Hi, we want a robot lawn mower that also sweeps up its own clippings, carries them to a heap and empties itself there. Our dealers sell to people with mid-sized family gardens who don't want to lay a boundary wire and are tired of raking. Plan on 50,000 a year. We're a garden machinery maker: we mould plastics and rubber, press, bend, weld, machine and paint in house, and our regular suppliers do tube work, forgings, castings of all kinds, extrusions, powder metal, thermoforming, electronics and motors. Ex-factory cost should stay around 450 euros, so put the money where the owner notices it.

It should cut at least 280 mm wide, at any height the owner sets between 25 and 80 mm, and travel at half a metre a second or better. The catcher has to take 15 litres and 2 kg. With it full, the machine must still climb 8 degrees. It has to get through a 600 mm gap, stay under 1.2 m long and 500 mm high when it's mowing, and weigh no more than 25 kg. Running time is 2.15 hours at 90 W average on 21.6 V.

It parks on the dock we already sell: two charging contacts 84 mm apart, 136 mm above the ground, with the infrared beacon midway between them, giving 25.2 V at 3 A. It lives outdoors all season and gets hosed down, so IP66. It will run into chair legs, and into stone edging at full speed, and has to survive both. It must pass EN 50636-2-107: a stop button, blades off when it's lifted, and no fingers at the blades.

## Design

I start with the balance, because the catcher is the awkward part. It has to hang at the back, and its 2 kg rides far behind whatever carries the machine. I plan on 22.7 kg plus the load, so 24.7 kg or 242 N.

**Keeping the nose down**

Four driven wheels would settle the balance, but they need two more motors, gear sets and driver boards, which the 450 euros won't bear. I take two driven wheels, 240 mm across, and one passive caster in the nose. The packs sit low between the drive wheels and the catcher straddles the narrow tail. An iron weight of about 2.2 kg sits over the camera, some 360 mm ahead of the axle. With a full bin, I estimate that this weight alone would put the centre of mass of 24 kg 40 mm ahead of the axle and 182 mm up. Without the weight it would be (24 × 40 − 2.2 × 360) / 21.8 = 8 mm ahead, and the machine would tip onto its tail on a slope of about 3 degrees. Grey iron, sand-cast over one core, is the cheapest way to put that mass there.

At 40 mm the machine would still tip at 12 degrees standing and at barely 9 while climbing, when the grass drags on the wheels. So two more blocks of cast iron, 0.72 kg together, lie on the tub's floor beside the caster's stem, 418 mm ahead of the axle. They bring the centre of mass to (24 × 40 + 0.72 × 418) / 24.72 = 51 mm ahead.

**Drive**

Climbing 8 degrees takes 242 × sin 8° = 34 N. I allow 10 % of the weight, 24 N, for drag in grass. That makes 58 N × 0.12 m / 2 = 3.5 N m per wheel, against 5 rated and 10 peak. Motors inside the body would take the width that the packs need, so the motors go in the hubs. Without gears, an 80 mm motor would have to give all 5 N m itself. One planetary stage, with a 21-tooth sun and a 105-tooth ring, leaves it 1 N m. At 48 rpm the wheel runs 0.6 m/s.

Sun, ring and carrier are sintered, since teeth pressed to shape need no cutting at 100,000 a year. The planets are acetal. Hub shell and cover are die-cast aluminium with turned seats for a 6000 and a 6001 bearing. The fixed C45 spindle is 12 mm with a 6 mm bore for the motor's leads, and two steel plates clamp its flats. Each wheel carries about 106 N, 43.5 mm outside the clamp, so 4.6 N m. On the 138 mm³ left at the flats that is 33 MPa, or 100 MPa in a jolt of three times the load; normalised C45 yields at 340.

**Cutting**

One large disc loses on room. Even at 280 mm, with an 8 mm guard margin, it would have to sit so far behind the caster's swing that its guard ran under the battery bay. The bay's cover is 84 mm above the ground, and the pan has to rise to 115 mm for the highest cut. Two staggered discs take only 249 mm of length. Their blade tips run on 162 mm circles, 158 mm apart across the machine, so they cut 320 mm with 4 mm of overlap. The price is a sliver of uncut grass in right-hand turns tighter than about 4 m; the next lane takes it. Each motor gives 0.15 N m at 2,800 rpm, 44 W. Small swinging blades give way to a stone where a rigid bar would not. The guard reaches 5 mm below them, and grass enters through 10 mm slots.

The deck hangs on four 115 mm links and can float upward. A motorised height setting costs too much, and a fine screw would need some twenty turns by hand. A 10 × 50 lead screw covers the range in 315 degrees of dial. It does not lock itself, so a rib under the dial drops into a crown with 15 slots, 5 mm of cut apart, and the owner lifts the dial to turn it.

**Catching and emptying**

The brush is 340 mm wide, a little more than the cut. A 500 rpm gearmotor and a 12:20 toothed belt turn it at 300 rpm with 1 N m. Its bristles end 21 mm above the ground.

A trapdoor would be the simplest way to empty, but the bin's floor is only 148 mm long and 100 to 130 mm off the ground, so the heap would jam in the opening. I tip the whole bin 90 degrees about its upper front edge. Taking the load at 288 mm and 1.3 kg of bin at 220 mm, that needs 9.81 × (2 × 0.288 + 1.3 × 0.22) = 8.5 N m, against 10 from a self-locking worm gearmotor. Shut, the arms rest on the hood, so road shocks stay off the worm.

**Running into things**

The whole ASA shell is the bumper. A separate strip would feel only what it touches. The shell slides 12 mm on four sprung sliders, and two Hall sensors trip after 4.5 mm. The springs go from 25 to 99 N in all, which is 0.75 J, enough for 0.25 m/s. At full speed the camera has to slow the mower first. As it may fail to, rubber end stops must take the rest: at the full 25 kg with 2 kg in the bin, 27 × 0.6² / 2 − 0.75 = 4.1 J.

Edging lower than the shell's hem at 76 mm meets the caster. I estimate a blow of 520 N. The 10 mm stem starts 71 mm above the wheel's pin and 29 mm ahead of it, so at worst it takes 520 × 0.077 = 40 N m and about 410 MPa, so the stem is cold headed and tempered to class 8.8, with a yield of 640. The fork is S355, and tapered ribs carry the blow from the caster's tower to the tub's side walls. Lifted, the caster drops 8 mm and takes its magnet from a sensor, which cuts the discs. A lift at the tail leaves the caster down and the discs running. A tilt sensor would take a low lift for a slope, so a load sensor at each drive wheel must cut them when the wheel leaves the ground.

**Water, power and wiring**

The tub is PBT-GF30, which takes up little water, so its seal groove keeps its shape. The ASA lid stands the sun and lets the satellite signal through. A tongue on the lid presses a sponge strip into the groove. The wheel hubs and the height screw have lip seals, and the wiper's shaft an O-ring. The bin's shaft has no seal, so the sweeper's side housings each drain through a 3 mm hole; the screws that close them have seal washers, but the tipping motor's four have none yet. The lamp boards lie open under the shell, so they are potted in clear resin. Position comes from a satellite receiver and a stereo camera with a wiper.

Two bought packs of 21.6 V and 5 Ah hold 216 Wh. With 4.5 Ah they would hold 194, which lasts 2.16 h at 90 W only while they are new. Each brushless motor has its own driver board. The stop button and key hold the motor relays through a normally closed line, so a broken lead also stops the machine. Wheel leads run through the spindles, and the deck motors' leads hang in a slack loop.

At this volume the plastic covers and housings are injection moulded, with draft and cored screw holes. Flat metal parts are stamped.

**Building and mending**

Packs, height screw, deck, caster and the two iron blocks go into the tub, then the boards. The axle housings are bolted on bare, and each finished wheel's plugs pass through to its driver while the tub is open. Lid, dial and shell follow. The sweeper is built aside and latches onto the axle housings. For service, the bin lifts off its hooks, six screws open the battery bay, and blades change from below with one key.

**Check**

- Cut: met, 320 mm wide, 20 to 90 mm high.
- Speed: met, 0.6 m/s.
- Catcher: 2 kg met, with 8.5 of 10 N m. 15 litres to be tested: the bin encloses about 20, but some 5 of them lie over its open mouth.
- Size: met, about 1,026 × 519 × 433 mm. While tipping, the bin rises to about 685 mm.
- Mass: 22.7 kg as drawn, to be checked again with the wheel brakes, which must fit in the 2.3 kg left.
- 8 degrees with a full bin: to be tested. I estimate it tips at 15 degrees standing and 12 while climbing with the drag above. On the flat, some 8 to 9 N m at the two wheels together lifts the nose, or about 13 with the bin empty, and they can give 20, so the controller always holds them to 7.5; climbing 8 degrees takes 7. Should the brakes use up the 2.3 kg left, it takes 27 × 9.81 × (sin 8° + 0.1) × 0.12 = 7.6, so balance and limit must be worked out again with them.
- Running time: to be tested. 216 / 90 = 2.4 h holds only for new packs drained fully at a 90 W average, and the charging diode's drop already leaves them short of full. A tenth of wear, or 10 W for the wheel brakes, uses up the margin, so the diode's loss and the brakes' draw must be known before the cells are settled.
- Dock: met, contacts 84 mm apart at 136 mm, receiver between them; 25.2 V at 3 A suits the packs' six cells in series, at 4.2 V each.
- IP66: missed by the sweeper's side housings, whose drains are open to dust; to be tested for the rest. The bin's shaft, the tipping motor's four screws and the brush motor's shaft and slots need seals, whose seats have to be worked out, and membrane vents must then replace the drains.
- Blades off when lifted: missed at the tail. How a sensor can feel the load on a clamped spindle has to be worked out.
- No fingers at the blades: not shown. At the 80 mm cut the guard ends 75 mm above the ground, so a hand may reach under it; how far guard or shell must come down has to be worked out.
- A full-speed blow on the shell, should the camera fail to slow the mower: missed until rubber end stops take the 4.1 J. Their size and seats have to be worked out.
- Working without a wire, sweeping, emptying on the heap, the rest of EN 50636-2-107, and other blows from chairs and edging: to be tested.
- Cost: not costed. Two driven wheels, the hand dial, sintered gears and the iron weights serve it.

Some weak spots are still open. The brush height is fixed, so at the 20 mm cut its bristles pass 1 mm above the grass and miss what lies deeper, and at 25 mm they reach only 4 mm into it. If they leave clippings there, the brush must sit lower or follow the cut. The tipped bin opens above the brush, so the mower must probably creep forward while emptying; that needs a trial. The wheels have no mechanical brake, so without power the mower creeps down a slope. That last one can't stay: each wheel motor needs a spring-applied brake, whose room, cost and draw on the packs have to be worked out.

The wheels' load sensors and brakes, the lower guard or shell, the rubber end stops and the sweeper's missing seals and vents are not in the model that follows yet. Please hold its release until the load sensors, the brakes and the lower guard or shell are in; the others must be in before you sell it.

design.py (build123d, millimetres) builds the pieces and their assembly, and ends with product, the parts list, where each made piece names the folder of its shop programs. Its other words: bodies: what moves as one, the first standing still; joins: how the copies of a body hold; joints: a tree, each at 0 in the pose drawn; stops: copies that meet at the end of a range; loops: pins that close a linkage; couples: gears, screws, belts and cables; followers: pushed along until they touch; rolls: how it runs on the floor; springs: their two ends; cables: drawn only; order: each copy with the way it comes from, and how far; show: about six seconds of the product at work; along: threaded on before the wire is fixed; yearly: how many are made in a year; spec: the ratings, loads, sizes and flows of such a product; drives: what moves each axis; tools: tool points with their payload; unit: two parts of one bought reducer or screw. Part 1 of 4:

FILE: design.py
"""Twin-disc robotic lawn mower with a self-emptying sweeper.

x is the mower's left, y its rear; the origin lies on the floor under the drive axle.
"""
import math
from functools import cache

from build123d import *


# ---------------------------------------------------------------- sizes
WALL = 2.5                        # covers
HULL_WALL = 3                     # chassis, deck and sweeper housings
SHELL_WALL = 4
PILOT = {2.2: 1.8, 2.9: 2.3, 3.5: 2.8, 4.2: 3.3}    # thread-forming screw: cored hole
CLEAR = {2.2: 2.6, 2.9: 3.3, 3.5: 4, 4.2: 4.8, 3: 3.4, 4: 4.5, 5: 5.5, 6: 6.6}
GROMMET_HOLE, PLUG_HOLE = 12, 20            # the larger passes a motor's plugs
MOULDED_GRIP, BORED_GRIP = 0.09, 0.01       # by which a seat is smaller than its bearing
MAGNET_SEAT = 6.1

# Shell. Outlines are corners (x, y, radius); a half outline is mirrored about x = 0.
HEM_Z = 76
SHELL_PLAN = [(62, -527, 320), (247, -454, 150), (256, -179, 55), (126, -101, 10), (126, -10, 0)]
SHELL_RAILS = [                   # control points of the guide curves: crown, shoulder and three down the cheek
    [(0, -546, 81), (0, -527, 191), (0, -539, 214), (0, -470, 214), (0, -348, 287), (0, -247, 302), (0, -135, 304), (0, -30, 310)],
    [(117, -546, 73), (98, -506, 184), (134, -494, 230), (120, -448, 237), (92, -323, 275), (103, -215, 313), (107, -138, 293), (91, -30, 296)],
    [(129, -546, 64), (190, -460, 172), (184, -428, 236), (176, -438, 228), (158, -310, 230), (174, -203, 294), (123, -166, 263), (107, -30, 215)],
    [(134, -546, 55), (198, -466, 134), (242, -457, 161), (258, -435, 138), (252, -315, 162), (265, -210, 225), (122, -146, 216), (95, -30, 167)],
    [(144, -546, 40), (225, -458, 71), (294, -430, 75), (298, -412, 83), (257, -325, 109), (272, -241, 195), (270, -167, 207), (175, -30, 156)]]
SHELL_OPENING = [(67, -440, 24), (67, 0, 0)]
SHELL_ARCH = [(262, 40, 0), (246, 80, 0), (226, 104, 25), (179, 116, 14), (165, 197, 8), (118, 217, 0)]    # x, z: room for wheels and tail
SHELL_TAIL = [(-106, 212), (-51, 312), (10, 312), (10, 212)]                                              # y, z: the slanted rear edge
SHELL_MOUNTS, BUMP_STROKE = [(150, -182), (134, -378)], 12      # the shell is the bumper: it slides back on four sprung sliders
TRACK_Z, SLIDER_TOP, SLIDER_HALF = 194.5, 206.5, 6
BUMP_SPRING = (9, 1, 36)                      # outside, wire, fitted length
SHELL_MAGNET, MAGNET_Z = (86, -330), 221.5    # over the bump sensor, which lets go after 4.5 of the stroke
NOSE_WINDOW = [(80, 115, 8), (80, 157, 8)]
LAMP = Plane((168, -302, 229), x_dir=(-0.05, 0.98, 0.18), z_dir=(0.53, -0.128, 0.844))
LAMP_BEZEL = [(-56, 9, 1.5), (-44, -11, 7), (43, -11, 7), (58, 12, 1.5)]
LAMP_LENS = [(-44, 5.5, 1.5), (-39, -6, 4), (38, -6, 4), (48, 8, 1.5)]
LAMP_POST, LAMP_BOARD = 28, (66, 16)
STRIP = Plane((250.7, -304, 146), x_dir=(0.029, 0.989, 0.148), z_dir=(0.999, -0.0327, 0.0175))
STRIP_LENGTH, STRIP_HEIGHT, STRIP_BACK = 120, 11, -SHELL_WALL - 2.33

# Nose
FASCIA = [(76, 95, 6), (90, 85, 6), (205, 84, 0), (262, 88, 0), (262, 136, 0), (205, 130, 150), (140, 133, 45), (112, 165, 4)]    # x, z
FASCIA_PANEL = [(92, 103, 18), (101, 160, 3)]
FASCIA_END = [(-440, 78), (-400, 85, 18), (-384, 125), (-364.5, 129), (-364.5, 180), (-300, 180), (-300, 78)]      # y, z; a tail runs up to the side strip
PAD = [(121, 90, 5), (265, 90, 0), (265, 129, 0), (200, 125, 100), (130, 127, 7)]
PAD_SIDE = [(-540, 68), (-403, 88.5, 15), (-385.5, 129.5, 6), (-540, 150)]         # y, z
PAD_PEGS, PEG_HOLE = [(140, 107), (170, 107)], 5       # locate the pad while it is bonded on
RECESS = [(75, 119.5, 16), (75, 152.5, 16)]
RECESS_Z, RECESS_BACK = 136, -498
CONTACT_X, CONTACT_PITCH, CONTACT_SHEET, NOSE_BOSS = 42, 40, 0.91, 487

# Chassis
AXLE_Z = 120
SEAM_Z, SEAM_KINK, SEAM_SLOPE = 204, -134, 9.5        # level in front, rising toward the tail
SEAL_GAP, SEAL_SQUEEZE = 1, 0.5
GROOVE, GROOVE_DEPTH, TONGUE, LIP = (-0.7, 2.9), 5, 1.6, 1.9      # a tongue under the lid's wall dips into a groove in the tub's rim; insets from HULL
RIM_HEIGHT, TUB_STEP = 7.5, GROOVE[1] + LIP - HULL_WALL
FLOOR_Z, SUMP_Z = 185, 92
HULL = [(55, -455, 25), (98, -415, 40), (108, -104, 5), (121, -94, 4), (72, 124, 8)]
HULL_END = 88                                         # the sealed room ends in front of the handle
SUMP = [(87, -80, 8), (87, 42, 8)]
HULL_FLOOR = [(-500, FLOOR_Z), (30, FLOOR_Z), (36, 166), (140, 203), (140, 300), (-500, 300)]      # y, z
LID_TOP = [(46, -434, 20), (77, -405, 30), (80, -44, 5), (87, -32, 4), (67, 94, 8)]      # the hull's corners at LID_TOP_Z
LID_TOP_Z, BED_Z, CAMERA_Z = 305, 262, 220
LID_SIDE = [(-500, 150), (200, 150), (200, 269), (-42, 299), (-45, 290), (-95, 290), (-120, BED_Z), (-293, BED_Z), (-295, CAMERA_Z), (-443.5, CAMERA_Z), (-500, 185)]
LID_FACETS = [(Plane((80, -42, 299), z_dir=(0.21, 0.155, 0.965)), 250), (Plane((65, -293, BED_Z), z_dir=(0.45, -0.4, 0.8)), 45)]      # plane, reach
LID_SCREWS = [(30, -460), (103.5, -405), (105.5, -345), (107.5, -280), (109.5, -215), (111.5, -150)]
TAIL_SCREWS = [(94, -63, 242), (58, 66, 262)]
BAY = [(51, -64, 4), (51, 26, 4)]
BAY_TOP, COVER_Z, PACK_Z, GASKET = 170, 90.7, 95, 2
BAY_SCREWS, BAY_COVER = [(62, -68), (63, -19), (62, 30)], [(73, -80, 12), (73, 42, 12)]
PACK, PACK_Y, PACK_SOCKET = (48, 86, 70), -19, -37.5  # six 21700 cells, two by three, with holders, board and case; its XT30 (2+2) socket
PAD_X = 98                                            # face of the bosses for axle housings and links
AXLE_BOLTS = [(-24, 104), (24, 104), (-11, 166), (11, 166)]       # y, z
TUB_SLIDE = (-54, 33)                                 # from y to y, the floor is drafted toward the sides
BOARD_Z = 196
MAIN_BOARD, MAIN_AT, MAIN_HOLES = (150, 110), (0, -225), (69, 49)
DRIVER_BOARD, DRIVER_HOLES = (48, 72), (20, 29)
DRIVERS = [(26, -11, 181, 0), (-26, -11, 181, 0), (56, -138, BOARD_Z, 90), (-56, -138, BOARD_Z, -90)]      # x, y, z, turn
MAIN_PLUGS = {"pack": (22, 49), "pack heat": (8, 50), "wheel": (52, 48), "wheel bus": (69, 35), "disc": (66, 1), "disc bus": (69, -14), "bump": (69, -28), "charge": (56, 25), "sweeper": (-54, 27),
              "shell": (49, -50), "lift": (30, -50), "radio": (14, -50), "camera": (-12, -50), "keypad": (-42, -12), "rain": (-46, -20), "key": (-45, -28), "stop": (-56, -20)}
DRIVER_PLUGS = {"power": (-18.5, -13), "bus": (-9.5, -32.5), "motor": (0, 31), "halls": (6.5, -32.5)}
RADIO_AT, RADIO_HOLE = (0, -350), 26
ANTENNA_AT, ANTENNA_HOLE = (0, 35, 272), 28
SOCKET_AT, SOCKET_Z, SOCKET_WALL = (-53, -14), 297.5, 6
HALL_REACH, BUMP_SENSOR_Z, LIFT_SENSOR_Z = 18, 213, 210.6
HALL_AT = (SHELL_MAGNET[0], SHELL_MAGNET[1] + HALL_REACH, BUMP_SENSOR_Z)
FLOOR_GROMMETS, SHELL_SOCKET = [(30, -300), (-30, -300)], (55, -370)
VENT_AT = (-55, -370)
LID_GROMMETS = [(0, -240, BED_Z), (0, -340, CAMERA_Z)]

# Console and camera
CONSOLE_Z = 308
PLINTH, POD = [(63, -294, 4), (63, -44, 4)], [(51, -292, 5), (51, -57, 16)]
CONSOLE_SCREWS = [(54.5, -215), (54.5, -70)]
DIAL_Y, DIAL_D, DIAL_TOP, GRIP_D, GRIP_Z = -99, 47, 330, 52, 315.5
KEEPER, JOURNAL_D, SQUARE, SQUARE_Z = (0, DIAL_Y - 13), 7, 5, (301, 321)      # the screw that keeps the bearing down; the lead screw's machined end
DIAL_STEP, DIAL_LIFT, CROWN_HIGH = 22.5, 3.6, 3       # the dial is pulled up out of a crown of slots, and turned
STOP = [(16, -210, 3), (37, -176, 5), (27, -160, 5)]
STOP_Y, STOP_STEM, STOP_FOOT, STOP_TOP, STOP_TRAVEL, KEY_SENSOR_Z = -181, 19, 292, 319.5, 3, 285
KEY_Y, KEY_TANG, KEY_CATCH, KEY_MAGNET_Z = -200.5, (7.5, 4.4), 296, 293      # the safety key's back; its tang
KEY_LEG, KEY_BARB = 1.2, 0.8                          # the barbs are ramped both ways
KEY_SENSOR_Y, STOP_SWITCH_Z, SWITCH_TRAVEL = KEY_Y - 6.5, 286.8, 2
KEYPAD_Y, RAIN_Y = -232, -274
CAMERA = [(52, -421, 3), (52, -296, 5)]
CAMERA_TOP, CAMERA_FRONT, CAMERA_CHIN = 290, -420, 227.5
CAMERA_FEET = [(20, -375), (20, -310)]
SINK_SCREWS, SINK_FOOT = [(38, -385), (38, -320)], 265
VISION_HOLES, VISION_Z = [(26, -392), (26, -322)], 282
LENS_X, LENS_Z, WIPER_Z, WIPER_LENGTH = 35, 271, 246, 56
STEREO_SCREWS, SERVO_SCREWS = (-18, 18), (-21, 9)
HAND_SCREW_Y, SIDE_SCREW, WEIGHT_SEAT, WEIGHT_FOOT = -395, (-323, 287), 299.5, 256
WEIGHT_HALF, WEIGHT_BAND, SIDE_SINK = 65, 4, 11       # a band along each flank stands proud
WEIGHT_FLANK = [(-413, CAMERA_Z), (-413, 287), (-295, 301), (-295, CAMERA_Z)]      # y, z: what lies under the band
WEIGHT_LEG_Z = 225                                    # each flank runs on down between camera and shell as a leg
WEIGHT_LEG = [(-355, 266, 3), (-355, 258, 3), (-405, 240, 3), (-405, CAMERA_Z)]      # y, z: its front keeps under the shell's edge
WEIGHT_WINDOW = [(20, -362, 10), (47, -340, 8), (50, -290, 0)]

# Drive wheel, along its axis from the tyre's inner face
WHEEL_X, WHEEL_R, TYRE_R, RIM_R, TYRE_WIDTH, LUGS = 196, 120, 111, 103, 55, 16
TYRE_STRETCH = 2.2                                    # the tyre's bore is this much under the rim, on the radius
HUB_BORE, HUB_BOLT_R, COVER_BOLT_R = 116, 65, 25
MODULE, SUN, PLANET, RING = 1, 21, 42, 105            # one planetary stage, 5:1
GEAR_Z, GEAR_WIDTH = 29.5, 7.5
PLANET_R = MODULE * (SUN + PLANET) / 2
SPINDLE_D, SPINDLE_BORE, SPINDLE_START, SPINDLE_END = 12, 6, -50, 50
SPINDLE_COLLAR, SPINDLE_STEP, SPINDLE_FLAT, SPINDLE_HEX = (2, 9), 42, 5, 10.5
CLAMP_SPAN, CLAMP_HALF, CLAMP_SHEET = (-48, -16), 16, 3.04       # two steel plates clamp the spindle by its flats
CLAMP_HOLES, CLAMP_HOLE = [(u, z) for u in (-8.7, 8.7) for z in (-40.5, -23.5)], 5.3
HEAD_HALF, HEAD_Z, HEAD_END = 20, (112, 142), 181     # the axle housing's outer end, on which the sweeper latches
RING_LUGS, RING_LUG = (0, 180), (53.9, 56.1, 4)  # angles; radii and half angle
CARRIER_Z, RING_TOP = GEAR_Z + 7.8, GEAR_Z + 8

# Caster
CASTER_Y, TRAIL, CASTER_R, CASTER_SHOULDER, CASTER_WIDTH = -425, 29, 50, 35, 72
FORK_TOP, FORK_HALF, FORK_SHEET, TOWER_Z = 117, 38, 3.04, 122
FORK_BEND = 6                                         # inside radius
TOWER_RIB, TIE_Y = 2.8, -330                          # four of the tower's ribs run on, to the side walls and to a cross rib
TIE_DEPTH, TIE_TAPER = (44, 16), 80                   # under the floor, at the stem and from this radius on
CASTER_DROP, STEM_TOP, CAP_D = 8, 201, 24             # lifted, the caster drops and takes its magnet from the lift sensor
NOSE_WEIGHT = [(25, -448, 4), (52, -448, 17), (91, -412, 25), (91, -395, 4), (25, -395, 4)]       # iron on the tub's floor, beside the stem
NOSE_WEIGHT_SCREWS, NOSE_WEIGHT_TOP = [(50, -434), (79, -405)], 207

# Cutting deck, drawn at the middle of its range
CUT_Z, PAN_Z = 55, 80
GUARD_Z, COMB_Z, COMB_SLOT, COMB_PITCH = CUT_Z - 5, 62, 10, 16      # the guard reaches under the blades; grass enters through a comb that no finger passes
MOTOR_Z = PAN_Z + FORK_SHEET
DISCS = [(79, -268), (-79, -198)]
TIP_R, BLADE_R, BLADES, GUARD_R = 81, 55, 5, 89
BLADE, BLADE_HOLE, BLADE_BEVEL, BLADE_LAND = (35, 18, 0.76), 5.8, 20, 0.08
MOTOR_BOLT_R, DISC_BOLT_R, DISC_Z, DISC_R, DISC_PILOT = 21, 13, 58, 66, 14
YOKE_SCREWS = (-60, 0, 60)
LINK_Y, LINK_LENGTH, LINK_Z, LINK_WIDTH, ROD_AT = -45, 115, (106, 138), 9.2, 72
LEAD, DIAL_TURN = 50, 7 * DIAL_STEP                   # a step is 5 of cutting height, from 20 to 90
LIFT = LEAD * DIAL_TURN / 360
LOOP_PAST, LOOP_WIDTH, LOOP_Z = 18, 32, (156, 146, 132)      # each motor's leads swing past the middle in a slack loop over the pan
SHELF_Z, NUT_LENGTH, NUT_FLATS, YOKE_TOP = LINK_Z[1] - 5.1, 14, 15, LINK_Z[1] + 9
FLOAT = (FLOOR_Z - YOKE_TOP) * ROD_AT / LINK_LENGTH   # the lifter rises until the yoke's ears meet the tub's floor

# Sweeper; outlines are y, z
INNER_X, SPLIT_X, OUTER_X, COVER_X = 103, 122.6, 176, 195
REBATE, SIDE_SEAL = (0.9, 2), 3       # the outer housing's lip, thick and high, round a sponge strip of this height
SIDE_SPLIT = [(-25, 162, 12), (46, 362, 14), (72, 370, 30), (166, 372, 12), (166, 215, 12), (95, 162, 12)]
SIDE_FACE = [(-21, 164, 12), (53, 348, 14), (76, 354, 30), (164, 355, 12), (164, 217, 12), (94, 164, 12)]
INNER_SPLIT = [(-2.99, 224, 5), *SIDE_SPLIT[1:4], (166, 224, 5)]
INNER_FACE = [(-2, 225, 5), (44, 352, 14), (72, 358, 30), (165.7, 360, 12), (165.7, 225, 5)]
SIDE_SCREWS = [(28, 238), (72, 337), (68, 237), (112, 339), (-7, 176), (84, 178), (138, 211)]
BELT_COVER = [(83, 289, 8), (162, 294, 10), (277, 109, 8), (273, 95, 6), (230, 91, 8), (73, 227, 8), (61, 245, 8)]
BRUSH_ARM_SCREWS = [(92, 277), (146, 281), (90, 232)]
COVER_SCREWS, COVER_PEGS = [(190, 230), (205, 154)], [(78, 250), (262, 104)]
COVER_PEG_HOLE, COVER_PEG_SLOT = 4.15, 6.5        # the upper peg's hole is a slot that points at the lower one
FORK_SCREWS = [(4, 181), (30, 181), (23, 210)]
HOOD = [(138, 78), (134, 120), (146, 162), (170, 196), (170, 318)]
HOOD_SCREWS = [(153.5, 176), (167, 200)]
BRUSH_AT, BRUSH_R, BRUSH_HALF, CORE_HALF = (238, 116), 95, 170, 163
BRUSH_MOTOR_AT, PULLEY_TEETH, BELT_PITCH, BELT_SETTING = (120, 252), (12, 20), 5, 1.2
BRIDGE_Z, BRIDGE_TOP = 322, 361
BRIDGE_SCREWS = [(92, 76), (92, 108)]
HANDLE_SCREWS, HANDLE_TOP, BUTTON_Y = [(42, 98), (42, 122)], 417, 125
PILLAR_SCREW = (13, 136)
SWEEPER_BOARD, SWEEPER_BOARD_AT, SWEEPER_HOLES = (60, 46), (72, 276), (26, 19)
SWEEPER_PLUGS = {"supply": (-8, 18), "brush": (22, -8), "tip": (22, 4), "ends": (10, 18), "button": (12, -18)}
CROSS_GROMMET, SUPPLY_GROMMET = (116, 305), (50, 312)
WEEP_D, WEEP_Y = 3, 55                # a hole at the floor of each side housing drains what creeps in along the bin's shaft
TIP_AT, TIP_RANGE, SHAFT_AF, BUSH_D = (146, 338), 90, 10, 16
TIP_BOLTS = [(y, z) for y in (132, 154) for z in (300, 322)]

# Bin: the lid and the floor each have a frame of their own
BIN_SLOPE, FLOOR_SLOPE = 7.5, 11
BIN = Plane(Location((0, *TIP_AT), (BIN_SLOPE, 0, 0)))
BIN_FLOOR = Plane(Location((0, 342, 101), (FLOOR_SLOPE, 0, 0)))
BIN_FRONT, BIN_REAR, BIN_SKIRT = 42, 347, -25
WIRE, WIRE_BEND, FRAME_X, FRAME_Z = 6, 12, 167, -16
CLIP_REACH = 10
LID_CLIPS, FLOOR_CLIPS, HANDLE_CLIPS = (110, 240), (40, 90), (185, 215)
HOOKS, HOOK_LEAN = (170, 258), 45         # the bin hangs by two cross wires in slots of its arms, which lean back so that it stays on when tipped
RAMP = [(0, 0), (-2, 70), (-30, 118)]     # y, z in the floor's frame: its front wall, over which the brush throws
HANDLE_X, HANDLE_WIRE_Z, ARM_X, ARM_SHEET = 28, 5, 95, 3.18
ARM_TOP, ARM_TOE = FRAME_Z + 10, (268, 278)       # the arm's toe rests on the hood between these heights
ARM_TUBE, ARM_TUBE_WALL, ARM_TUBE_AT = 10, 1.5, (195, -20)      # welded between the arms, it keeps them apart and square to their shaft
ARM_VENT = 4                                      # vents and drains the tube


# ---------------------------------------------------------------- drawing aids
SIDE, FRONT = Plane.YZ, Plane.XZ      # sketch planes: (y, z) along +x, and (x, z) along -y


def tan(degrees):
    return math.tan(math.radians(degrees))


def polar(r, degrees):
    return r * math.cos(math.radians(degrees)), r * math.sin(math.radians(degrees))


def ring_of(r, count, start=0):
    return [polar(r, start + 360 * k / count) for k in range(count)]


def both(half):
    """Points or corners with their mirror images about x = 0."""
    return [*half, *[(-p[0], *p[1:]) for p in half[::-1]]]


def rect(x0, x1, y0, y1, r=0):
    return [(x0, y0, r), (x1, y0, r), (x1, y1, r), (x0, y1, r)]


def four(half_x, half_y, at=(0, 0)):
    return [(at[0] + p[0], at[1] + p[1]) for p in rect(-half_x, half_x, -half_y, half_y)]


def outline(corners, z=0, inset=0):
    """A closed line through rounded corners, moved inward by inset."""
    points = [Vector(c[0], c[1], z) for c in corners]
    turn = math.copysign(1, sum(p.cross(q).Z for p, q in zip(points, points[1:] + points[:1])))
    bends = []
    for k, p in enumerate(points):
        a, b = (p - points[k - 1]).normalized(), (points[(k + 1) % len(points)] - p).normalized()
        p += Vector(-a.Y - b.Y, a.X + b.X) * (turn * inset / (1 + a.dot(b)))
        r, half = (*corners[k], 0)[2], math.acos(a.dot(b)) / 2
        r = r and max(r - math.copysign(1, a.cross(b).Z) * turn * inset, 0.4)
        bends.append((p - a * r * math.tan(half), p + (b - a).normalized() * r * (1 / math.cos(half) - 1), p + b * r * math.tan(half)))
    edges = []
    for bend, following in zip(bends, bends[1:] + bends[:1]):
        if (bend[0] - bend[2]).length > 1e-6:
            edges.append(Edge.make_three_point_arc(*bend))
        edges.append(Edge.make_line(bend[2], following[0]))
    return Wire(edges)


def prism(corners, z0, z1, inset=0, draft=1, on=Plane.XY, past=0):
    """An outline extruded from z0 to z1, narrowing by draft; past carries it on behind z0."""
    start = outline(corners, z0 - math.copysign(past, z1 - z0), inset - past * tan(draft))
    if not draft:
        return Solid.extrude(Face(start), (0, 0, z1 - start.center().Z)).moved(on.location)
    return Solid.make_loft([start, outline(corners, z1, inset + abs(z1 - z0) * tan(draft))], ruled=True).moved(on.location)


def blend(start, z0, end, z1, inset=0, on=Plane.XY, stretch=(0, 0)):
    """A ruled body between two outlines; stretch lengthens it at its two ends."""
    rings = []
    for z in (z0 - math.copysign(1, z1 - z0) * stretch[0], z1 + math.copysign(1, z1 - z0) * stretch[1]):
        t = (z - z0) / (z1 - z0)
        rings.append(outline([tuple(u + (v - u) * t for u, v in zip(p, q)) for p, q in zip(start, end)], z, inset))
    return Solid.make_loft(rings, ruled=True).moved(on.location)


def across(corners, inset=0, half=300):
    """A side view (y, z) run straight through the width."""
    return prism(corners, -half, half, inset, 0, SIDE)


def post(d, z0, z1, at=(0, 0), draft=0.8, on=Plane.XY):
    """A round boss, or the pin that cores a hole: d across at z1, wider by draft toward z0."""
    base = Plane((*at[:2], z0), z_dir=(0, 0, z1 - z0))
    length = abs(z1 - z0)
    solid = Solid.make_cone(d / 2 + length * tan(draft), d / 2, length, base) if draft else Solid.make_cylinder(d / 2, length, base)
    return solid.moved(on.location)


def rod(d, z0, z1, at=(0, 0), on=Plane.XY):
    return post(d, z0, z1, at, 0, on)


def pilot(screw, mouth, bottom, at, on=Plane.XY):
    """The cored, drafted hole for a thread-forming screw."""
    depth = abs(bottom - mouth)
    return post(PILOT[screw] + 0.15 - 2 * depth * tan(0.7), mouth - math.copysign(0.5, bottom - mouth), bottom, at, 0.7, on)


def slab(x0, x1, y0, y1, z0, z1):
    return Solid.make_box(abs(x1 - x0), abs(y1 - y0), abs(z1 - z0), Plane((min(x0, x1), min(y0, y1), min(z0, z1))))


def rib(a, b, z0, z1, thick=2, draft=0.6, on=Plane.XY):
    """A drafted rib from a to b, rooted at z0."""
    a, b = tuple(a), tuple(b)
    n = (Vector(*b) - Vector(*a)).normalized() * (thick / 2)
    return prism([(a[0] + n.Y, a[1] - n.X), (b[0] + n.Y, b[1] - n.X), (b[0] - n.Y, b[1] + n.X), (a[0] - n.Y, a[1] + n.X)], z0, z1, 0, draft, on)


def turned(profile):
    """A half section (radius, z, corner radius) revolved about z."""
    return Solid.revolve(Face(outline(profile).moved(Plane.XZ.location)), 360, Axis.Z)


def keyed(d, flat, z0, z1):
    """A round with one flat, on its -y side."""
    return rod(d, z0, z1) - slab(-d, d, -d, -flat, min(z0, z1) - 1, max(z0, z1) + 1)


def flats(half, z0, z1):
    """What two opposite flats take off a shaft."""
    return [slab(-9, 9, way * half, way * 9, z0, z1) for way in (-1, 1)]


def hexagon(across_flats, z0, z1, on=Plane.XY):
    return prism(ring_of(across_flats / math.sqrt(3), 6), z0, z1, 0, 0, on)


def softened(solid, radius, axis=Axis.Z, end=-1):
    """The solid with the edges of one end face rounded."""
    return solid.fillet(radius, solid.faces().sort_by(axis)[end].edges())


def pair(*solids):
    """The solids and their mirror images about x = 0."""
    return [*solids, *[s.mirror(Plane.YZ) for s in solids]]


def cut(*solids):
    add(list(solids), mode=Mode.SUBTRACT)


def within(solids, body):
    """What of each solid lies inside the body."""
    return [piece for solid in solids for piece in (solid & body).solids()]


def other_hand(part):
    with BuildPart() as mirrored:
        add(part.mirror(Plane.YZ))
    return mirrored.part


def teeth(count, z0, z1, tip=1.0, root=1.25, backlash=0.08, phase=0.0):
    """An involute spur gear of MODULE, 20 degrees, with a tooth at phase."""
    pitch = MODULE * count / 2
    base = pitch * math.cos(math.radians(20))
    involute = lambda r: math.tan(a := math.acos(min(base / r, 1))) - a
    half = lambda r: math.degrees((math.pi * MODULE / 2 - backlash) / (2 * pitch) + involute(pitch) - involute(r))
    radii = (pitch - root * MODULE, pitch, pitch + tip * MODULE)
    flanks = [[(*polar(r, phase + 360 * k / count + way * half(r)), z0) for r in radii[::-way]] for k in range(count) for way in (-1, 1)]
    edges = [e for f, g in zip(flanks, flanks[1:] + flanks[:1]) for e in (Edge.make_three_point_arc(*f), Edge.make_line(f[2], g[0]))]
    return Solid.extrude(Face(Wire(edges)), (0, 0, z1 - z0))


def bent_wire(points, d=WIRE, radius=WIRE_BEND):
    """Round wire through the points, bent on one radius."""
    path = FilletPolyline(*points, radius=radius).wire()
    return Solid.sweep(Face(Wire.make_circle(d / 2, Plane(path @ 0, z_dir=path % 0))), path)


# ---------------------------------------------------------------- shell and nose
def bezier(points, t):
    points = [Vector(p) for p in points]
    while len(points) > 1:
        points = [p + (q - p) * t for p, q in zip(points, points[1:])]
    return points[0]


@cache
def dome(inset):
    """Hood and cheeks, lofted along the guide curves."""
    rails = cache(lambda u: [bezier(rail, u) for rail in SHELL_RAILS])

    def hood(u, v):
        crown, shoulder = rails(u)[:2]
        return crown + (shoulder - crown) * v * v + Vector(shoulder.X * (v - v * v), 0, 0)

    def cheek(u, v):
        return bezier(rails(u)[1:], v)

    def normal(patch, u, v):
        return (patch(u, v + 0.001) - patch(u, v - 0.001)).cross(patch(u + 0.001, v) - patch(u - 0.001, v)).normalized()

    sections = []
    for u in (k / 21 for k in range(22)):
        a, b = normal(hood, u, 1), normal(cheek, u, 0)
        crease = hood(u, 1) - (a + b) * (inset / (1 + a.dot(b)))
        top = [hood(u, k / 3) - normal(hood, u, k / 3) * inset for k in range(3)] + [crease]
        side = [crease] + [cheek(u, k / 7) - normal(cheek, u, k / 7) * inset for k in range(1, 8)]
        if u in (0, 1):
            top, side = ([Vector(p.X, hood(u, 0).Y + inset * (u - 0.5), p.Z) for p in line] for line in (top, side))
        side.append(Vector(side[-1].X + 5, side[-1].Y, 10))
        left, right = side, [Vector(-p.X, p.Y, p.Z) for p in side[::-1]]
        spline = lambda points: Edge.make_spline(points, parameters=list(range(len(points))))
        sections.append(Wire([spline([Vector(-p.X, p.Y, p.Z) for p in top[:0:-1]] + top), spline(left[:-1]), Edge.make_line(*left[-2:]),
                              Edge.make_line(left[-1], right[0]), Edge.make_line(*right[:2]), spline(right[1:])]))
    return Solid.make_loft(sections)


def skirt(inset, past=0):
    return prism(both(SHELL_PLAN), HEM_Z, 330, inset, 1, past=past)


def shell_body(inset):
    """The shell's solid form; with an inset, the room under it."""
    scoop = [(-62, 10, 2), (-46, -13, 8), (45, -13, 8), (61, 13, 2)]
    lamps = pair(prism(scoop, -inset, 14, -0.3 * inset, -52, LAMP))
    dish = prism(both([(68, -2, 24), (68, 150, 5)]), -inset, 16, -0.3 * inset, -55, Plane((0, -440, 228), x_dir=(1, 0, 0), z_dir=(0, -0.39, 0.92)))
    return (dome(inset) & skirt(inset, past=2 * inset)).cut(*lamps, dish)


def shell_arches():
    return [prism(both(SHELL_ARCH), 215, -20, 0, 0, FRONT), across(SHELL_TAIL, half=150)]


def strip_slot(reach=9):
    return prism([(-61, -6, 4), (61, -6, 2), (69, 6, 1), (-61, 6, 4)], -6, reach, 0.1, -3, STRIP)


def nose_window(reach=540):
    return prism(both(NOSE_WINDOW), 505, reach, 0, -1, FRONT)


def lamp_window():
    corners = [LAMP.from_local_coords((x, y, 0)) for x, y, _ in rect(-35, 35, -5, 6)]
    return prism([(p.X, p.Y, 3) for p in corners], 205, 255, 0, -1)


@cache
def make_shell():
    with BuildPart() as shell:
        add(shell_body(0))
        cut(shell_body(SHELL_WALL))
        cut(*shell_arches())
        cut(prism(both(SHELL_OPENING), 205, 330, 1, -0.7))
        # bosses for the sliders and the bump magnets
        mounts, magnets = both(SHELL_MOUNTS), both([SHELL_MAGNET])
        add(within([post(9, 300, SLIDER_TOP, p, 0.6) for p in mounts] + [post(9, 300, MAGNET_Z, p, 0.6) for p in magnets], dome(SHELL_WALL / 2)))
        add(within([rib((x, y - 24), (x, y + 20), 275, SLIDER_TOP + 0.5, 3) for x, y in mounts], dome(SHELL_WALL / 3)))
        cut(*within([rod(PILOT[4.2], SEAM_Z, 300, p) for p in mounts] + [rod(4, MAGNET_Z - 2, 300, p) for p in magnets], dome(SHELL_WALL - 0.5)))
        cut(*[rod(MAGNET_SEAT, MAGNET_Z - 2, MAGNET_Z + 3, p) for p in magnets])
        cut(nose_window(), *pair(strip_slot(), lamp_window()))
    return shell.part


def contact_screws():
    return both([(CONTACT_X + way * CONTACT_PITCH / 2, RECESS_Z) for way in (-1, 1)])


def fascia_body(inset):
    """The fascia's solid form in front of the shell; with an inset, what lies behind its wall."""
    swell = prism(both([(60, -533, 300), (200, -478, 0), (200, -400, 0)]), 100, 170, inset, 2.8)
    panel = swell & prism(both(FASCIA_PANEL), 500, 545, inset - 3, 8, FRONT)
    return skirt(inset - WALL - 0.1, past=5).fuse(panel)


@cache
def make_fascia():
    with BuildPart() as fascia:
        add(fascia_body(0) & prism(both(FASCIA), 360, 545, 0, 0, FRONT))
        cut(fascia_body(WALL), across(FASCIA_END))
        # the charging recess, with a window for each contact and one for the docking receiver
        add(prism(both(RECESS), 540, -RECESS_BACK - WALL, -WALL, 2, FRONT) & fascia_body(1))
        cut(prism(both(RECESS), 540, -RECESS_BACK, 0, 2, FRONT))
        add(prism(rect(-20, 20, 119, 127, 1), -RECESS_BACK - 1, 511, 0, 1.5, FRONT))      # the block on its floor
        cut(prism(rect(-17.7, 17.7, 116, 124.7, 0.5), -RECESS_BACK - 4, 508.5, 0, 1.5, FRONT))
        screws = contact_screws()
        add([post(6.4, -RECESS_BACK - 1, NOSE_BOSS, p, on=FRONT) for p in screws])
        cut(*[pilot(3.5, NOSE_BOSS, -RECESS_BACK - 1.5, p, FRONT) for p in screws])
        cut(*[prism(rect(x - 14, x + 14, RECESS_Z - 7, RECESS_Z + 7, 2), 490, 505, 0, 0, FRONT) for x in (-CONTACT_X, 0, CONTACT_X)])
        cut(*[rod(PEG_HOLE, 450, 520, p, FRONT) for p in both(PAD_PEGS)])
    return fascia.part


@cache
def make_left_pad():
    with BuildPart() as pad:
        add(skirt(-WALL - 4.3) & prism(PAD, 370, 545, 0, 0, FRONT))
        cut(skirt(3))
        outside = pad.faces().sort_by(lambda face: face.normal_at().dot(Vector(1, -1, 0)))[-2:]
        chamfer([edge for face in outside for edge in face.edges() if abs((edge % 0.5).Z) < 0.99], 2.4)
        add(across(PAD_SIDE), mode=Mode.INTERSECT)
        cut(skirt(-WALL - 0.15))
        add([(rod(PEG_HOLE - 0.1, 440, 530, p, FRONT) & skirt(-WALL - 2)) - skirt(-0.2) for p in PAD_PEGS])
    return pad.part


def make_right_pad():
    return other_hand(make_left_pad())


@cache
def make_nose_clamp():
    """Clamps the shell's wall against the fascia and backs the contacts."""
    back = -RECESS_BACK - WALL - CONTACT_SHEET
    frame = both([(88, 109, 8), (88, 160, 8)])
    with BuildPart() as clamp:
        add(prism(frame, 530, back - WALL, 0, 1, FRONT) & skirt(SHELL_WALL + 0.03))
        cut(prism(frame, 530, back, WALL, 1, FRONT, past=1))
        add([post(11.4, back - 1, NOSE_BOSS - WALL, p, on=FRONT) for p in contact_screws()])
        cut(*[post(6.8, back + 1, NOSE_BOSS, p, on=FRONT) for p in contact_screws()], *[rod(CLEAR[3.5], 480, 490, p, FRONT) for p in contact_screws()])
        cut(*[rod(7, 485, 500, (x, RECESS_Z), FRONT) for x in (-CONTACT_X, 0, CONTACT_X)])
    return clamp.part


@cache
def make_contact():
    with BuildPart() as contact:
        with BuildSketch():
            RectangleRounded(CONTACT_PITCH + 11, 18, 2)
            with GridLocations(CONTACT_PITCH, 0, 2, 1):
                Circle(3.4, mode=Mode.SUBTRACT)
        extrude(amount=CONTACT_SHEET)
    return contact.part


@cache
def make_side_strip():
    back = STRIP_BACK
    with BuildPart() as strip:
        bar = rect(-STRIP_LENGTH / 2, STRIP_LENGTH / 2, -STRIP_HEIGHT / 2, STRIP_HEIGHT / 2, 5)
        add(softened(prism(bar, back, 6.5, 0, 2), 3.5))
        add(prism(rect(-46, 46, -10, 8.6, 3), back, back + 2, 0, 0))      # welding flange
        cut(prism(bar, back, 4, 2.2, 2, past=1))
    return strip.part


@cache
def make_left_bezel():
    with BuildPart() as bezel:
        add(prism(LAMP_BEZEL, 0, 2, 0, 5))
        cut(prism(LAMP_LENS, -1, 3, -0.15, 0))
    return bezel.part


@cache
def make_left_lens():
    with BuildPart() as lens:
        add(softened(prism(LAMP_LENS, 0, 3, 0, 1.5), 1))
        cut(*[rib((-36, y), (37, y), 3.1, 2.6, 1.2, 30) for y in (-3, 0, 3)])      # flutes
        for x in (-LAMP_POST, LAMP_POST):
            add(post(4.6, 0.5, -7.5, (x, 0)))
            cut(pilot(2.2, -7.5, -0.5, (x, 0)))
    return lens.part


def make_right_bezel():
    return other_hand(make_left_bezel())


def make_right_lens():
    return other_hand(make_left_lens())


def board(size, holes, d=3.2):
    with BuildPart() as bare:
        with BuildSketch():
            Rectangle(*size)
            with Locations(*holes):
                Circle(d / 2, mode=Mode.SUBTRACT)
        extrude(amount=1.6)
    return bare.part


@cache
def make_lamp_board():
    return board(LAMP_BOARD, both([(LAMP_POST, 0)]), 2.7)


# ---------------------------------------------------------------- chassis
def seam(y):
    return SEAM_Z + max(y - SEAM_KINK, 0) * tan(SEAM_SLOPE)


def over_seam(lift=0):
    return across([(-520, SEAM_Z + lift), (SEAM_KINK, SEAM_Z + lift), (200, seam(200) + lift), (200, 400), (-520, 400)])


def hull(inset):
    return prism(both(HULL), SEAM_Z, 150, inset, 1, past=60)


def rim(inset, draft=1):
    """The hull's outline as it runs along the seam, with a draft of its own."""
    corners = [(x + (seam(y) - SEAM_Z) * (tan(1) - tan(draft)), y, r) for x, y, r in HULL]
    return prism(both(corners), SEAM_Z, 150, inset, draft, past=60)


def cross_rim(front, rear, draft=0.6):
    """A band of the wall in front of the handle; front and rear are insets from HULL_END, at the seam."""
    return prism(rect(-130, 130, HULL_END - front, HULL_END - rear), seam(HULL_END), 225, 0, draft, past=10)


def seal_way(outer, inner, draft=0.6):
    """What lies between two insets, all round the rim and across the wall in front of the handle."""
    return (rim(outer, draft) - rim(inner, -draft)).fuse(cross_rim(inner, outer, draft) & rim(outer + 0.5, draft))


def tub_body(inset):
    return (hull(inset + TUB_STEP) & across(HULL_FLOOR, inset)).fuse(prism(both(SUMP), 195, SUMP_Z + inset, inset - 1.8, 1))


def side_bosses():
    return [*AXLE_BOLTS, *[(LINK_Y, z) for z in LINK_Z]]


def driver_places():
    return [Location((x, y, z), turn) for x, y, z, turn in DRIVERS]


def board_seats():
    """x, y, z of each screw that holds a board or a sensor in the tub."""
    return [*[(*p, BOARD_Z) for p in four(*MAIN_HOLES, MAIN_AT)], *[tuple((d * Pos(*p)).position) for d in driver_places() for p in four(*DRIVER_HOLES)],
            *[(RADIO_AT[0], RADIO_AT[1] + way * RADIO_HOLE, BOARD_Z) for way in (-1, 1)], *both([HALL_AT]), (HALL_REACH, CASTER_Y, LIFT_SENSOR_Z - 1.6)]


def handle_notch():
    return prism(rect(-55, 55, 226, 300, 6), -100, -140, 0, 0, FRONT)


def tower_ties():
    """Tapered ribs under the floor, which carry a blow on the caster from its tower to the side walls."""
    floor, (deep, low) = FLOOR_Z + HULL_WALL, (FLOOR_Z - depth for depth in TIE_DEPTH)
    taper = turned([(0, floor), (0, deep), (TIE_TAPER, low), (150, low), (150, floor)]).moved(Pos(0, CASTER_Y))
    runs = [((0, CASTER_Y), end) for end in both([(130, CASTER_Y), ((TIE_Y - CASTER_Y) / tan(60), TIE_Y)])] + [both([(130, TIE_Y)])]
    return within(within([rib(a, b, floor - 1, TOWER_Z + 4, TOWER_RIB) for a, b in runs], taper), hull(TUB_STEP + 1))


@cache
def make_tub():
    floor = FLOOR_Z + HULL_WALL
    with BuildPart() as tub:
        add([tub_body(0), rim(GROOVE[0] - LIP) & over_seam(-RIM_HEIGHT)])
        cut(tub_body(HULL_WALL) & prism(rect(-200, 200, -500, HULL_END - GROOVE[1] - LIP), seam(HULL_END), 80, 0, 0.6, past=30))
        # carrying handle between two drained horns, which are open downward
        back = HULL_END - GROOVE[0] + LIP
        tray = tub_body(HULL_WALL) & prism(rect(58, 100, back, 140), seam(HULL_END), 150, 0, 0.6, past=20) & over_seam(HULL_WALL - RIM_HEIGHT)
        horn = prism([(58.4, 86.6, 1), (75.2, 86.6, 1), (68, 118.8, 3), (58.4, 118.8, 1)], 245, 150, 0, -0.6) - over_seam(-RIM_HEIGHT)
        cut(*pair(tray, horn, rod(4, 225, 245, (65, back + 4))))
        cut(prism(rect(-55, 55, back, 108, 6), seam(HULL_END), 150, 0, -0.6, past=20), prism(rect(-55.5, 55.5, 110.5, 121, 2), 180, 223, 0, 0.6))
        cut(prism(rect(-54, 54, HULL_END - TUB_STEP, back + 7, 2), seam(HULL_END) - RIM_HEIGHT, 150, 0, -0.6))
        cut(over_seam(), handle_notch(), seal_way(*GROOVE) & over_seam(-GROOVE_DEPTH))
        # battery bay, open downward
        add(prism(both(BAY), SUMP_Z + 1, BAY_TOP + HULL_WALL, -HULL_WALL))
        add([post(10, SUMP_Z + 1, SUMP_Z + 12, p) for p in both(BAY_SCREWS)])
        cut(prism(both(BAY), SUMP_Z, BAY_TOP, past=1), *[rod(5, SUMP_Z - 1, SUMP_Z + 9.5, p) for p in both(BAY_SCREWS)])
        cut(prism(rect(-35, 35, PACK_Y + PACK_SOCKET - 4.5, PACK_Y + PACK_SOCKET + 4.5, 3), BAY_TOP - 1, BAY_TOP + 4, 0, 0))
        # caster tower, seat for the height screw's bearing and floor ribs
        stem = (0, CASTER_Y)
        add([post(19, floor - 1, TOWER_Z, stem, 0.6), post(CAP_D, floor - 1, floor + 6, stem)])
        add([rib(stem, (x, CASTER_Y + y), floor - 1, TOWER_Z + 4, TOWER_RIB) for x, y in ring_of(27, 6)])
        add(tower_ties())
        cut(post(CAP_D - 4.5, floor + 7, floor, stem), post(10.8, floor, TOWER_Z - 1, stem, 0.5), *[rod(12, *z, stem) for z in ((floor - 9, floor + 1), (TOWER_Z - 1, TOWER_Z + 9))])
        add([post(25, floor - 1, floor + 7, (0, DIAL_Y)), post(6.4, floor - 1, floor + 7, KEEPER)])
        cut(pilot(2.9, floor + 7, floor - 0.6, KEEPER), rod(19 - MOULDED_GRIP, floor + 1, floor + 8, (0, DIAL_Y)), rod(16.8, FLOOR_Z - 1, floor + 2, (0, DIAL_Y)))
        add(within([rib((-130, y), (130, y), floor - 1, floor + 4) for y in (-392, -250, -200, -125)], hull(TUB_STEP + 1)))
        # bosses for the nose weights; they end below the iron's top, so that the washers press on it
        add([post(7.6, floor - 1, NOSE_WEIGHT_TOP - 1, p) for p in both(NOSE_WEIGHT_SCREWS)])
        cut(*[pilot(4.2, NOSE_WEIGHT_TOP - 1, floor + 3, p) for p in both(NOSE_WEIGHT_SCREWS)])
        # tracks for the shell's sliders and ears for the lid's screws
        for x, y in SHELL_MOUNTS:
            half, end = SLIDER_HALF + 0.2, y + SLIDER_HALF + BUMP_SPRING[2]
            ear, foot = rect(90, x + half + 3, y - half - 3, end + 3, 3), TRACK_Z - 3
            hollow = prism(rect(80, x - half - 3, y - half, end, 1), SEAM_Z - 3, 180, 0, -1)
            pocket = prism(rect(x - half, x + half, y - SLIDER_HALF - 0.2, end, 0.5), TRACK_Z, 210, 0, -0.6)
            slot = prism(rect(x - 4.2, x + 4.2, y - 4, y + 4 + BUMP_STROKE, 0.5), 180, 200, 0, 0)
            add(pair(prism(ear, SEAM_Z, foot).cut(hollow, pocket, slot, hull(TUB_STEP + 1), rim(GROOVE[0] - 1) & over_seam(-RIM_HEIGHT + 1))))
        for x, y in both(LID_SCREWS):
            wall = (x, y + 9) if abs(x) < 50 else (x - math.copysign(9, x), y)
            add([post(7.6, SEAM_Z, SEAM_Z - 14, (x, y)), rib((x, y), wall, SEAM_Z - RIM_HEIGHT + 1, SEAM_Z - 13, 3), rod(7, SEAM_Z - 1, SEAM_Z + SEAL_GAP, (x, y))])
        cut(*[pilot(3.5, SEAM_Z + SEAL_GAP, SEAM_Z - 11.5, p) for p in both(LID_SCREWS)])
        # wells for the tail's screws, bosses for boards, axle housings and links
        add(within([post(13, 160, p[2], p) for p in both(TAIL_SCREWS)], across(HULL_FLOOR, 1)))
        cut(*[hole for p in both(TAIL_SCREWS) for hole in (post(8.5, 160, p[2] - 3, p), rod(CLEAR[3.5], p[2] - 4, p[2] + 1, p))])
        roots = [(x, y, z, floor if y < -90 else BAY_TOP + HULL_WALL) for x, y, z in board_seats()]
        add([post(6, root - 1, z, (x, y)) for x, y, z, root in roots])
        cut(*[pilot(2.9, z, max(root - 1, z - 14), (x, y)) for x, y, z, root in roots])
        cut(*pair(prism([(88.7, FLOOR_Z - 1), (125, FLOOR_Z - 1), (125, FLOOR_Z + 0.5), (88.7, FLOOR_Z)], *(-y for y in TUB_SLIDE), 0, 0, FRONT)))
        add(pair(*[post(13, 86, PAD_X, p, 1, SIDE) for p in side_bosses()]))
        cut(*pair(*[rod(7, 86.4, PAD_X + 1, p, SIDE) for p in side_bosses()], rod(PLUG_HOLE, 80, 92, (0, AXLE_Z), SIDE)))
        cut(*[rod(d, FLOOR_Z - 1, floor + 1, p) for d, p in [*[(PLUG_HOLE, p) for p in FLOOR_GROMMETS], (GROMMET_HOLE, VENT_AT), (16.2, SHELL_SOCKET)]])
    return tub.part


def lid_body(inset):
    """The lid's walls lean from the tub's rim to LID_TOP."""
    foot = []
    for (x, y, r), (tx, ty, _) in zip(HULL, LID_TOP):
        z = seam(y) + SEAL_GAP
        x, t = x + (z - SEAM_Z) * tan(1), (z - 190) / (LID_TOP_Z - z)
        foot.append((x + (x - tx) * t, y + (y - ty) * t, r))
    bed = prism(rect(-65, 65, -200, -42.5, 3), BED_Z - inset, 320, -inset, -1)
    facets = pair(*[slab(-reach, reach, -reach, reach, -inset, 60).moved(facet.location) for facet, reach in LID_FACETS])
    return (blend(both(foot), 190, both(LID_TOP), LID_TOP_Z, inset) & across(LID_SIDE, inset)).cut(bed, *facets)


def tail_notch():
    return prism(rect(-52, 52, 200, 266, 8), -100, -150, 0, 0, FRONT)


KEY_SENSOR_POST = (HALL_REACH, KEY_SENSOR_Y)


def antenna_seats():
    return four(ANTENNA_HOLE, ANTENNA_HOLE, ANTENNA_AT)

@cache
def make_lid():
    ear_z = SEAM_Z + SEAL_GAP
    with BuildPart() as lid:
        add(lid_body(0))
        cut(lid_body(WALL))
        # the wall in front of the handle, and bosses for the tail's screws and the antenna
        inside = [rib((-100, HULL_END - 1.1), (100, HULL_END - 1.1), 290, 230, 3.4), *[post(7.4, 300, p[2], p) for p in both(TAIL_SCREWS)],
                  *[post(6, 300, ANTENNA_AT[2], p) for p in antenna_seats()]]
        add(within(inside, lid_body(WALL / 2)))
        add(over_seam(SEAL_GAP), mode=Mode.INTERSECT)
        tongue = seal_way(0.3, 2.1) & over_seam(-TONGUE)
        add([tongue - over_seam(SEAL_GAP), *within([tongue - over_seam(10)], lid_body(WALL / 2))])
        cut(tail_notch(), *within([pilot(3.5, p[2], p[2] + 30, p) for p in both(TAIL_SCREWS)], lid_body(WALL - 0.3)), *[pilot(2.9, ANTENNA_AT[2], 286, p) for p in antenna_seats()])
        for x, y in both(LID_SCREWS):
            ear = rect(x - 5, x + 5, y - 5, y + 7.5, 1) if abs(x) < 50 else rect(*sorted((x + math.copysign(5, x), x - math.copysign(8, x))), y - 5, y + 5, 1)
            add(prism(ear, ear_z, ear_z + 3).cut(rod(CLEAR[3.5], 200, 215, (x, y)), rim(1, -0.6)))
        # a post for the key's sensor, a tower for the stop switch and a seat for the lead screw's seal
        key, stop, dial = KEY_SENSOR_POST, (0, STOP_Y), (0, DIAL_Y)
        add([post(6, BED_Z - 1, KEY_SENSOR_Z, key), post(25.5, BED_Z - 1, STOP_SWITCH_Z, stop), post(21, BED_Z - 1, BED_Z + 7, dial), rod(22, SOCKET_Z - SOCKET_WALL, SOCKET_Z, SOCKET_AT)])
        cut(pilot(2.9, KEY_SENSOR_Z, KEY_SENSOR_Z - 14, key), post(2.6, BED_Z - 3, KEY_SENSOR_Z - 15.5, key), post(21, BED_Z - 3, STOP_SWITCH_Z - WALL, stop), rod(12.2, 280, 290, stop))
        cut(rod(11, 250, 270, dial), rod(16, BED_Z, 270, dial), rod(16.2, 285, 305, SOCKET_AT))
        cut(*[rod(CLEAR[3.5], 250, 270, p) for p in both(CONSOLE_SCREWS)], *[rod(CLEAR[3.5], 210, 225, p) for p in both(CAMERA_FEET)])
        cut(*[rod(GROMMET_HOLE, z - 5, z + 1, (x, y)) for x, y, z in LID_GROMMETS])
    return lid.part


@cache
def make_lid_seal():
    """Sponge strip 3 x 5 at its free height; groove and tongue squeeze it by a third."""
    outer, inner = GROOVE[0] + 0.3, GROOVE[1] - 0.3
    with BuildPart() as seal:
        add(rim(outer, 0) & slab(-200, 200, -500, HULL_END - outer, 100, 300) & over_seam(-GROOVE_DEPTH - TONGUE / 2))
        cut(rim(inner, 0) & slab(-200, 200, -500, HULL_END - inner, 100, 300), over_seam(-TONGUE / 2))
    return seal.part


@cache
def make_slider():
    """Carries the shell."""
    half = SLIDER_HALF
    with BuildPart() as slider:
        add([prism(rect(-half, half, -half, half, 1), SLIDER_TOP, TRACK_Z, 0, 0.6), prism(rect(-half, half, 0, half + 30, 1), SLIDER_TOP, SEAM_Z + 0.3, 0, 0.6)])
        add(prism(rect(-4, 4, -4, 4, 1), TRACK_Z + 1, TRACK_Z - 3.3, 0, 0))
        cut(post(CLEAR[4.2], SLIDER_TOP + 1, 190, draft=0.6))
    return slider.part


def make_bump_spring():
    return coil(*BUMP_SPRING)


@cache
def make_nose_weight():
    """Drafted both ways from its middle, so that one piece fits either side."""
    half = (NOSE_WEIGHT_TOP - FLOOR_Z - HULL_WALL) / 2
    with BuildPart() as weight:
        for way in (-1, 1):
            add(prism(NOSE_WEIGHT, 0, way * half))
        cut(*[rod(9.4, -half - 1, half + 1, p) for p in NOSE_WEIGHT_SCREWS])
    return weight.part


@cache
def make_battery_cover():
    with BuildPart() as cover:
        add(prism(both(BAY_COVER), COVER_Z, COVER_Z - 7))
        cut(prism(both(BAY_COVER), COVER_Z - WALL, COVER_Z - 9, WALL, -1))
        add([rib((-48, PACK_Y + y), (48, PACK_Y + y), COVER_Z - 1, PACK_Z) for y in (-30, 0, 30)])
        add(rib((0, -40), (0, 4), COVER_Z - 1, PACK_Z + 6, 1.9))
        add([rod(8, COVER_Z - 1, SUMP_Z, p) for p in both(BAY_SCREWS)])       # stops that limit the gasket's squeeze
        cut(*[rod(CLEAR[4], 80, 95, p) for p in both(BAY_SCREWS)])
    return cover.part


@cache
def make_bay_gasket():
    with BuildPart() as gasket:
        add(prism(both(BAY), 0, GASKET, -6, 0))
        cut(prism(both(BAY), -1, GASKET + 1, -1, 0))
    return gasket.part


CLAMP_TOP = AXLE_Z + SPINDLE_FLAT + CLAMP_SHEET


def clamp_screws():
    return [(WHEEL_X + z, u) for u, z in CLAMP_HOLES]


def clamp_room(top=CLAMP_TOP, end=HEAD_END + 9):
    return prism(rect(WHEEL_X + SPINDLE_START - 1, end, -CLAMP_HALF - 0.3, CLAMP_HALF + 0.3), CLAMP_TOP, 60, 0, -0.6, past=top - CLAMP_TOP)


@cache
def make_axle_housing():
    """Stands on the tub's bosses; the ribbed bracket above the tube takes the sweeper's tongue."""
    axis, face, wall = (0, AXLE_Z), PAD_X + 4, WHEEL_X + SPINDLE_START - 1
    bracket, (foot, top) = rect(-22, 22, 150, 215, 5), HEAD_Z
    with BuildPart() as housing:
        add(prism([(-32, 96, 7), (32, 96, 7), (32, 140, 20), (23, 180, 3), (-23, 180, 3), (-32, 140, 20)], PAD_X, face, on=SIDE))
        add(prism(bracket, face - 1, 119, on=SIDE))
        cut(prism(rect(-40, 40, 179, 230), 108, 90, 0, -1, SIDE))
        for y in (-1, 1):
            left, right = sorted((y * 1.1, y * 19.3))
            cut(prism(rect(left, right, 153, 176, 2), 120, face, on=SIDE), *[prism(rect(left, right, *z, 2), 120, 111, on=SIDE) for z in ((178.5, 194), (196.5, 212))])
            cut(slab(114, 125, y * 2.8, y * 18.2, 205, 220))
        # a hollow beam, and its head, which is open downward for the spindle's clamp
        add([prism(rect(-HEAD_HALF, HEAD_HALF, foot, top, 1), HEAD_END, face - 1, 0, -0.6, SIDE), post(35, face - 1, wall, axis, on=SIDE)])
        add(rib((-32, AXLE_Z), (32, AXLE_Z), face - 1, 160, 3.6, on=SIDE) & prism([(face - 1, -31), (140, -30, 10), (158, -15), (158, 15), (140, 30, 10), (face - 1, 31)], 110, 130, 0, 0))
        add(rib((0, 135), (0, 152), face - 1, 118, 3, on=SIDE))
        hollow = prism(rect(-16, 16, AXLE_Z - 4, top - 4, 2), wall - 4, PAD_X - 1, 0, -0.7, SIDE)
        cut(hollow, post(27.5, PAD_X - 1, wall - 4, axis, on=SIDE), rod(PLUG_HOLE - 3, wall - 5, wall + 1, axis, SIDE))
        cut(clamp_room(), clamp_room(top - 3.5, HEAD_END - 3))
        screws = clamp_screws()
        webs = [*[((x, -18), (x, 18)) for x, _ in screws[:2]], *[((wall - 1, y), (HEAD_END - 1, y)) for _, y in screws[::2]]]
        add([*[post(11.4, top - 2, CLAMP_TOP, p, 0.6) for p in screws], *[rib(a, b, top - 2, CLAMP_TOP, 3.2) for a, b in webs]])
        cut(*[rod(6, CLAMP_TOP - 1, CLAMP_TOP + 11, p) for p in screws])
        cut(*[rod(CLEAR[6], 90, face + 1, p, SIDE) for p in AXLE_BOLTS])
    return housing.part


@cache
def make_main_board():
    return board(MAIN_BOARD, four(*MAIN_HOLES))


@cache
def make_driver_board():
    return board(DRIVER_BOARD, four(*DRIVER_HOLES))


# ---------------------------------------------------------------- console
def console_body(inset):
    plinth = prism(both(PLINTH), BED_Z, 300, inset, 1.5, past=inset) & across([(-300, 240), (0, 240), (0, 290), (-150, 290, 300), (-300, 271)], inset)
    pod = softened(prism(both(POD), BED_Z + 1, CONSOLE_Z - inset, inset, 2), 3.5 - inset)
    return plinth.fuse(pod) - prism(both(STOP), CONSOLE_Z - 4 - inset, 315, -0.6 - inset, -1)


def sector(r0, r1, middle, half):
    return [polar(r0, middle - half), polar(r1, middle - half), polar(r1, middle + half), polar(r0, middle + half)]


def key_tang():
    return rect(-KEY_TANG[0], KEY_TANG[0], KEY_Y - KEY_TANG[1], KEY_Y)


BOLT, WELL_Z, DIAL_CAP = 2.6, 310, 1.5       # the rib under the dial that locks it, the seat of its spring, and its cap
DIAL_ROOF, DIAL_COLLAR = DIAL_TOP - 4, 16.4       # under the cap
DIAL_SPRING = (9, 0.8, SQUARE_Z[1] - WELL_Z)      # outside, wire, fitted length


def dial_steps():
    """The dial's angle at every 5 mm of cutting height."""
    return [DIAL_STEP * k for k in range(-7, 8)]


@cache
def make_console():
    dial = Plane((0, DIAL_Y, 0))
    stems = both([(STOP_STEM, STOP_Y)])
    with BuildPart() as console:
        add(console_body(0))
        cut(console_body(WALL))
        add(within([boss for x, y in both(CONSOLE_SCREWS) for boss in (post(6.8, 292, BED_Z, (x, y)), rib((x, y), (math.copysign(62, x), y), 292, BED_Z + 1, 2.2))], console_body(1)))
        cut(*within([pilot(3.5, BED_Z, 292, p) for p in both(CONSOLE_SCREWS)], console_body(WALL - 0.3)))
        # guides for the stop button and the dial; the crown in whose slots the dial's bolt locks, and its end stop
        add([*[post(12, 303, STOP_FOOT, p) for p in stems], post(21, 307, 300, (0, DIAL_Y))])
        cut(*[post(7.5, 310, STOP_FOOT - 1, p) for p in stems], rod(9.9, 290, 310, (0, STOP_Y)), post(16.4, 310, 299, (0, DIAL_Y)))
        top = CONSOLE_Z + CROWN_HIGH
        crown = rod(39, CONSOLE_Z - 1, top, on=dial) - rod(30, 300, 320, on=dial)
        add(crown.cut(*[rib(polar(12, a + 90), polar(22, a + 90), top + 1, CONSOLE_Z, BOLT + 0.4, 0, dial) for a in dial_steps()]))
        add(prism(sector(15, 19.5, -90, 180 - DIAL_TURN - 6), CONSOLE_Z - 1, top + DIAL_LIFT, 0, 0.6, dial))
        cut(rod(54, CONSOLE_Z - 0.8, 310, on=dial) - rod(DIAL_D + 2, 300, 320, on=dial))       # the ring round the dial
        add(prism(key_tang(), CONSOLE_Z - 5, KEY_CATCH, -2.4))
        # the height scale's ticks, the slot for the safety key and ways for two leads
        cut(*[rib(polar(28.5, a - 90), polar(31 + 3 * (k % 2 == 0), a - 90), CONSOLE_Z + 1, CONSOLE_Z - 0.4, 1.2, 0, dial) for k, a in enumerate(dial_steps())])
        cut(prism(key_tang(), KEY_CATCH, 306, -0.15, -0.7, past=1), prism(rect(-6, 6, KEYPAD_Y - 2, KEYPAD_Y + 2, 1), 300, 310, 0, 0), prism(rect(-9, 9, RAIN_Y - 4, RAIN_Y + 4, 2), 300, 310, 0, 0))
    return console.part


@cache
def make_dial():
    """Slides on the lead screw's square, against a spring in its well."""
    roof, collar, half = DIAL_ROOF, DIAL_TOP - DIAL_CAP, SQUARE / 2 + 0.08
    with BuildPart() as dial:
        add(softened(post(DIAL_D, CONSOLE_Z, DIAL_TOP), 2))
        cut(post(DIAL_D - 6.5, CONSOLE_Z - 1, roof - WALL), post(DIAL_D - 6, DIAL_TOP + 1, roof))
        add([post(15.4, roof - 1, 302), rod(DIAL_COLLAR, roof - 1, collar), rib((0, 7), (0, 21), roof - 1, CONSOLE_Z + 0.3, BOLT + 0.4)])
        cut(prism(rect(-half, half, -half, half), 301, WELL_Z + 1, 0, 0), post(9.6, DIAL_TOP, WELL_Z), post(12.3, DIAL_TOP, SQUARE_Z[1] - DIAL_LIFT))
        add(prism([(-1, -23), (1, -23), (0.6, -26), (-0.6, -26)], CONSOLE_Z, CONSOLE_Z + 5, 0, 0))      # pointer
    return dial.part
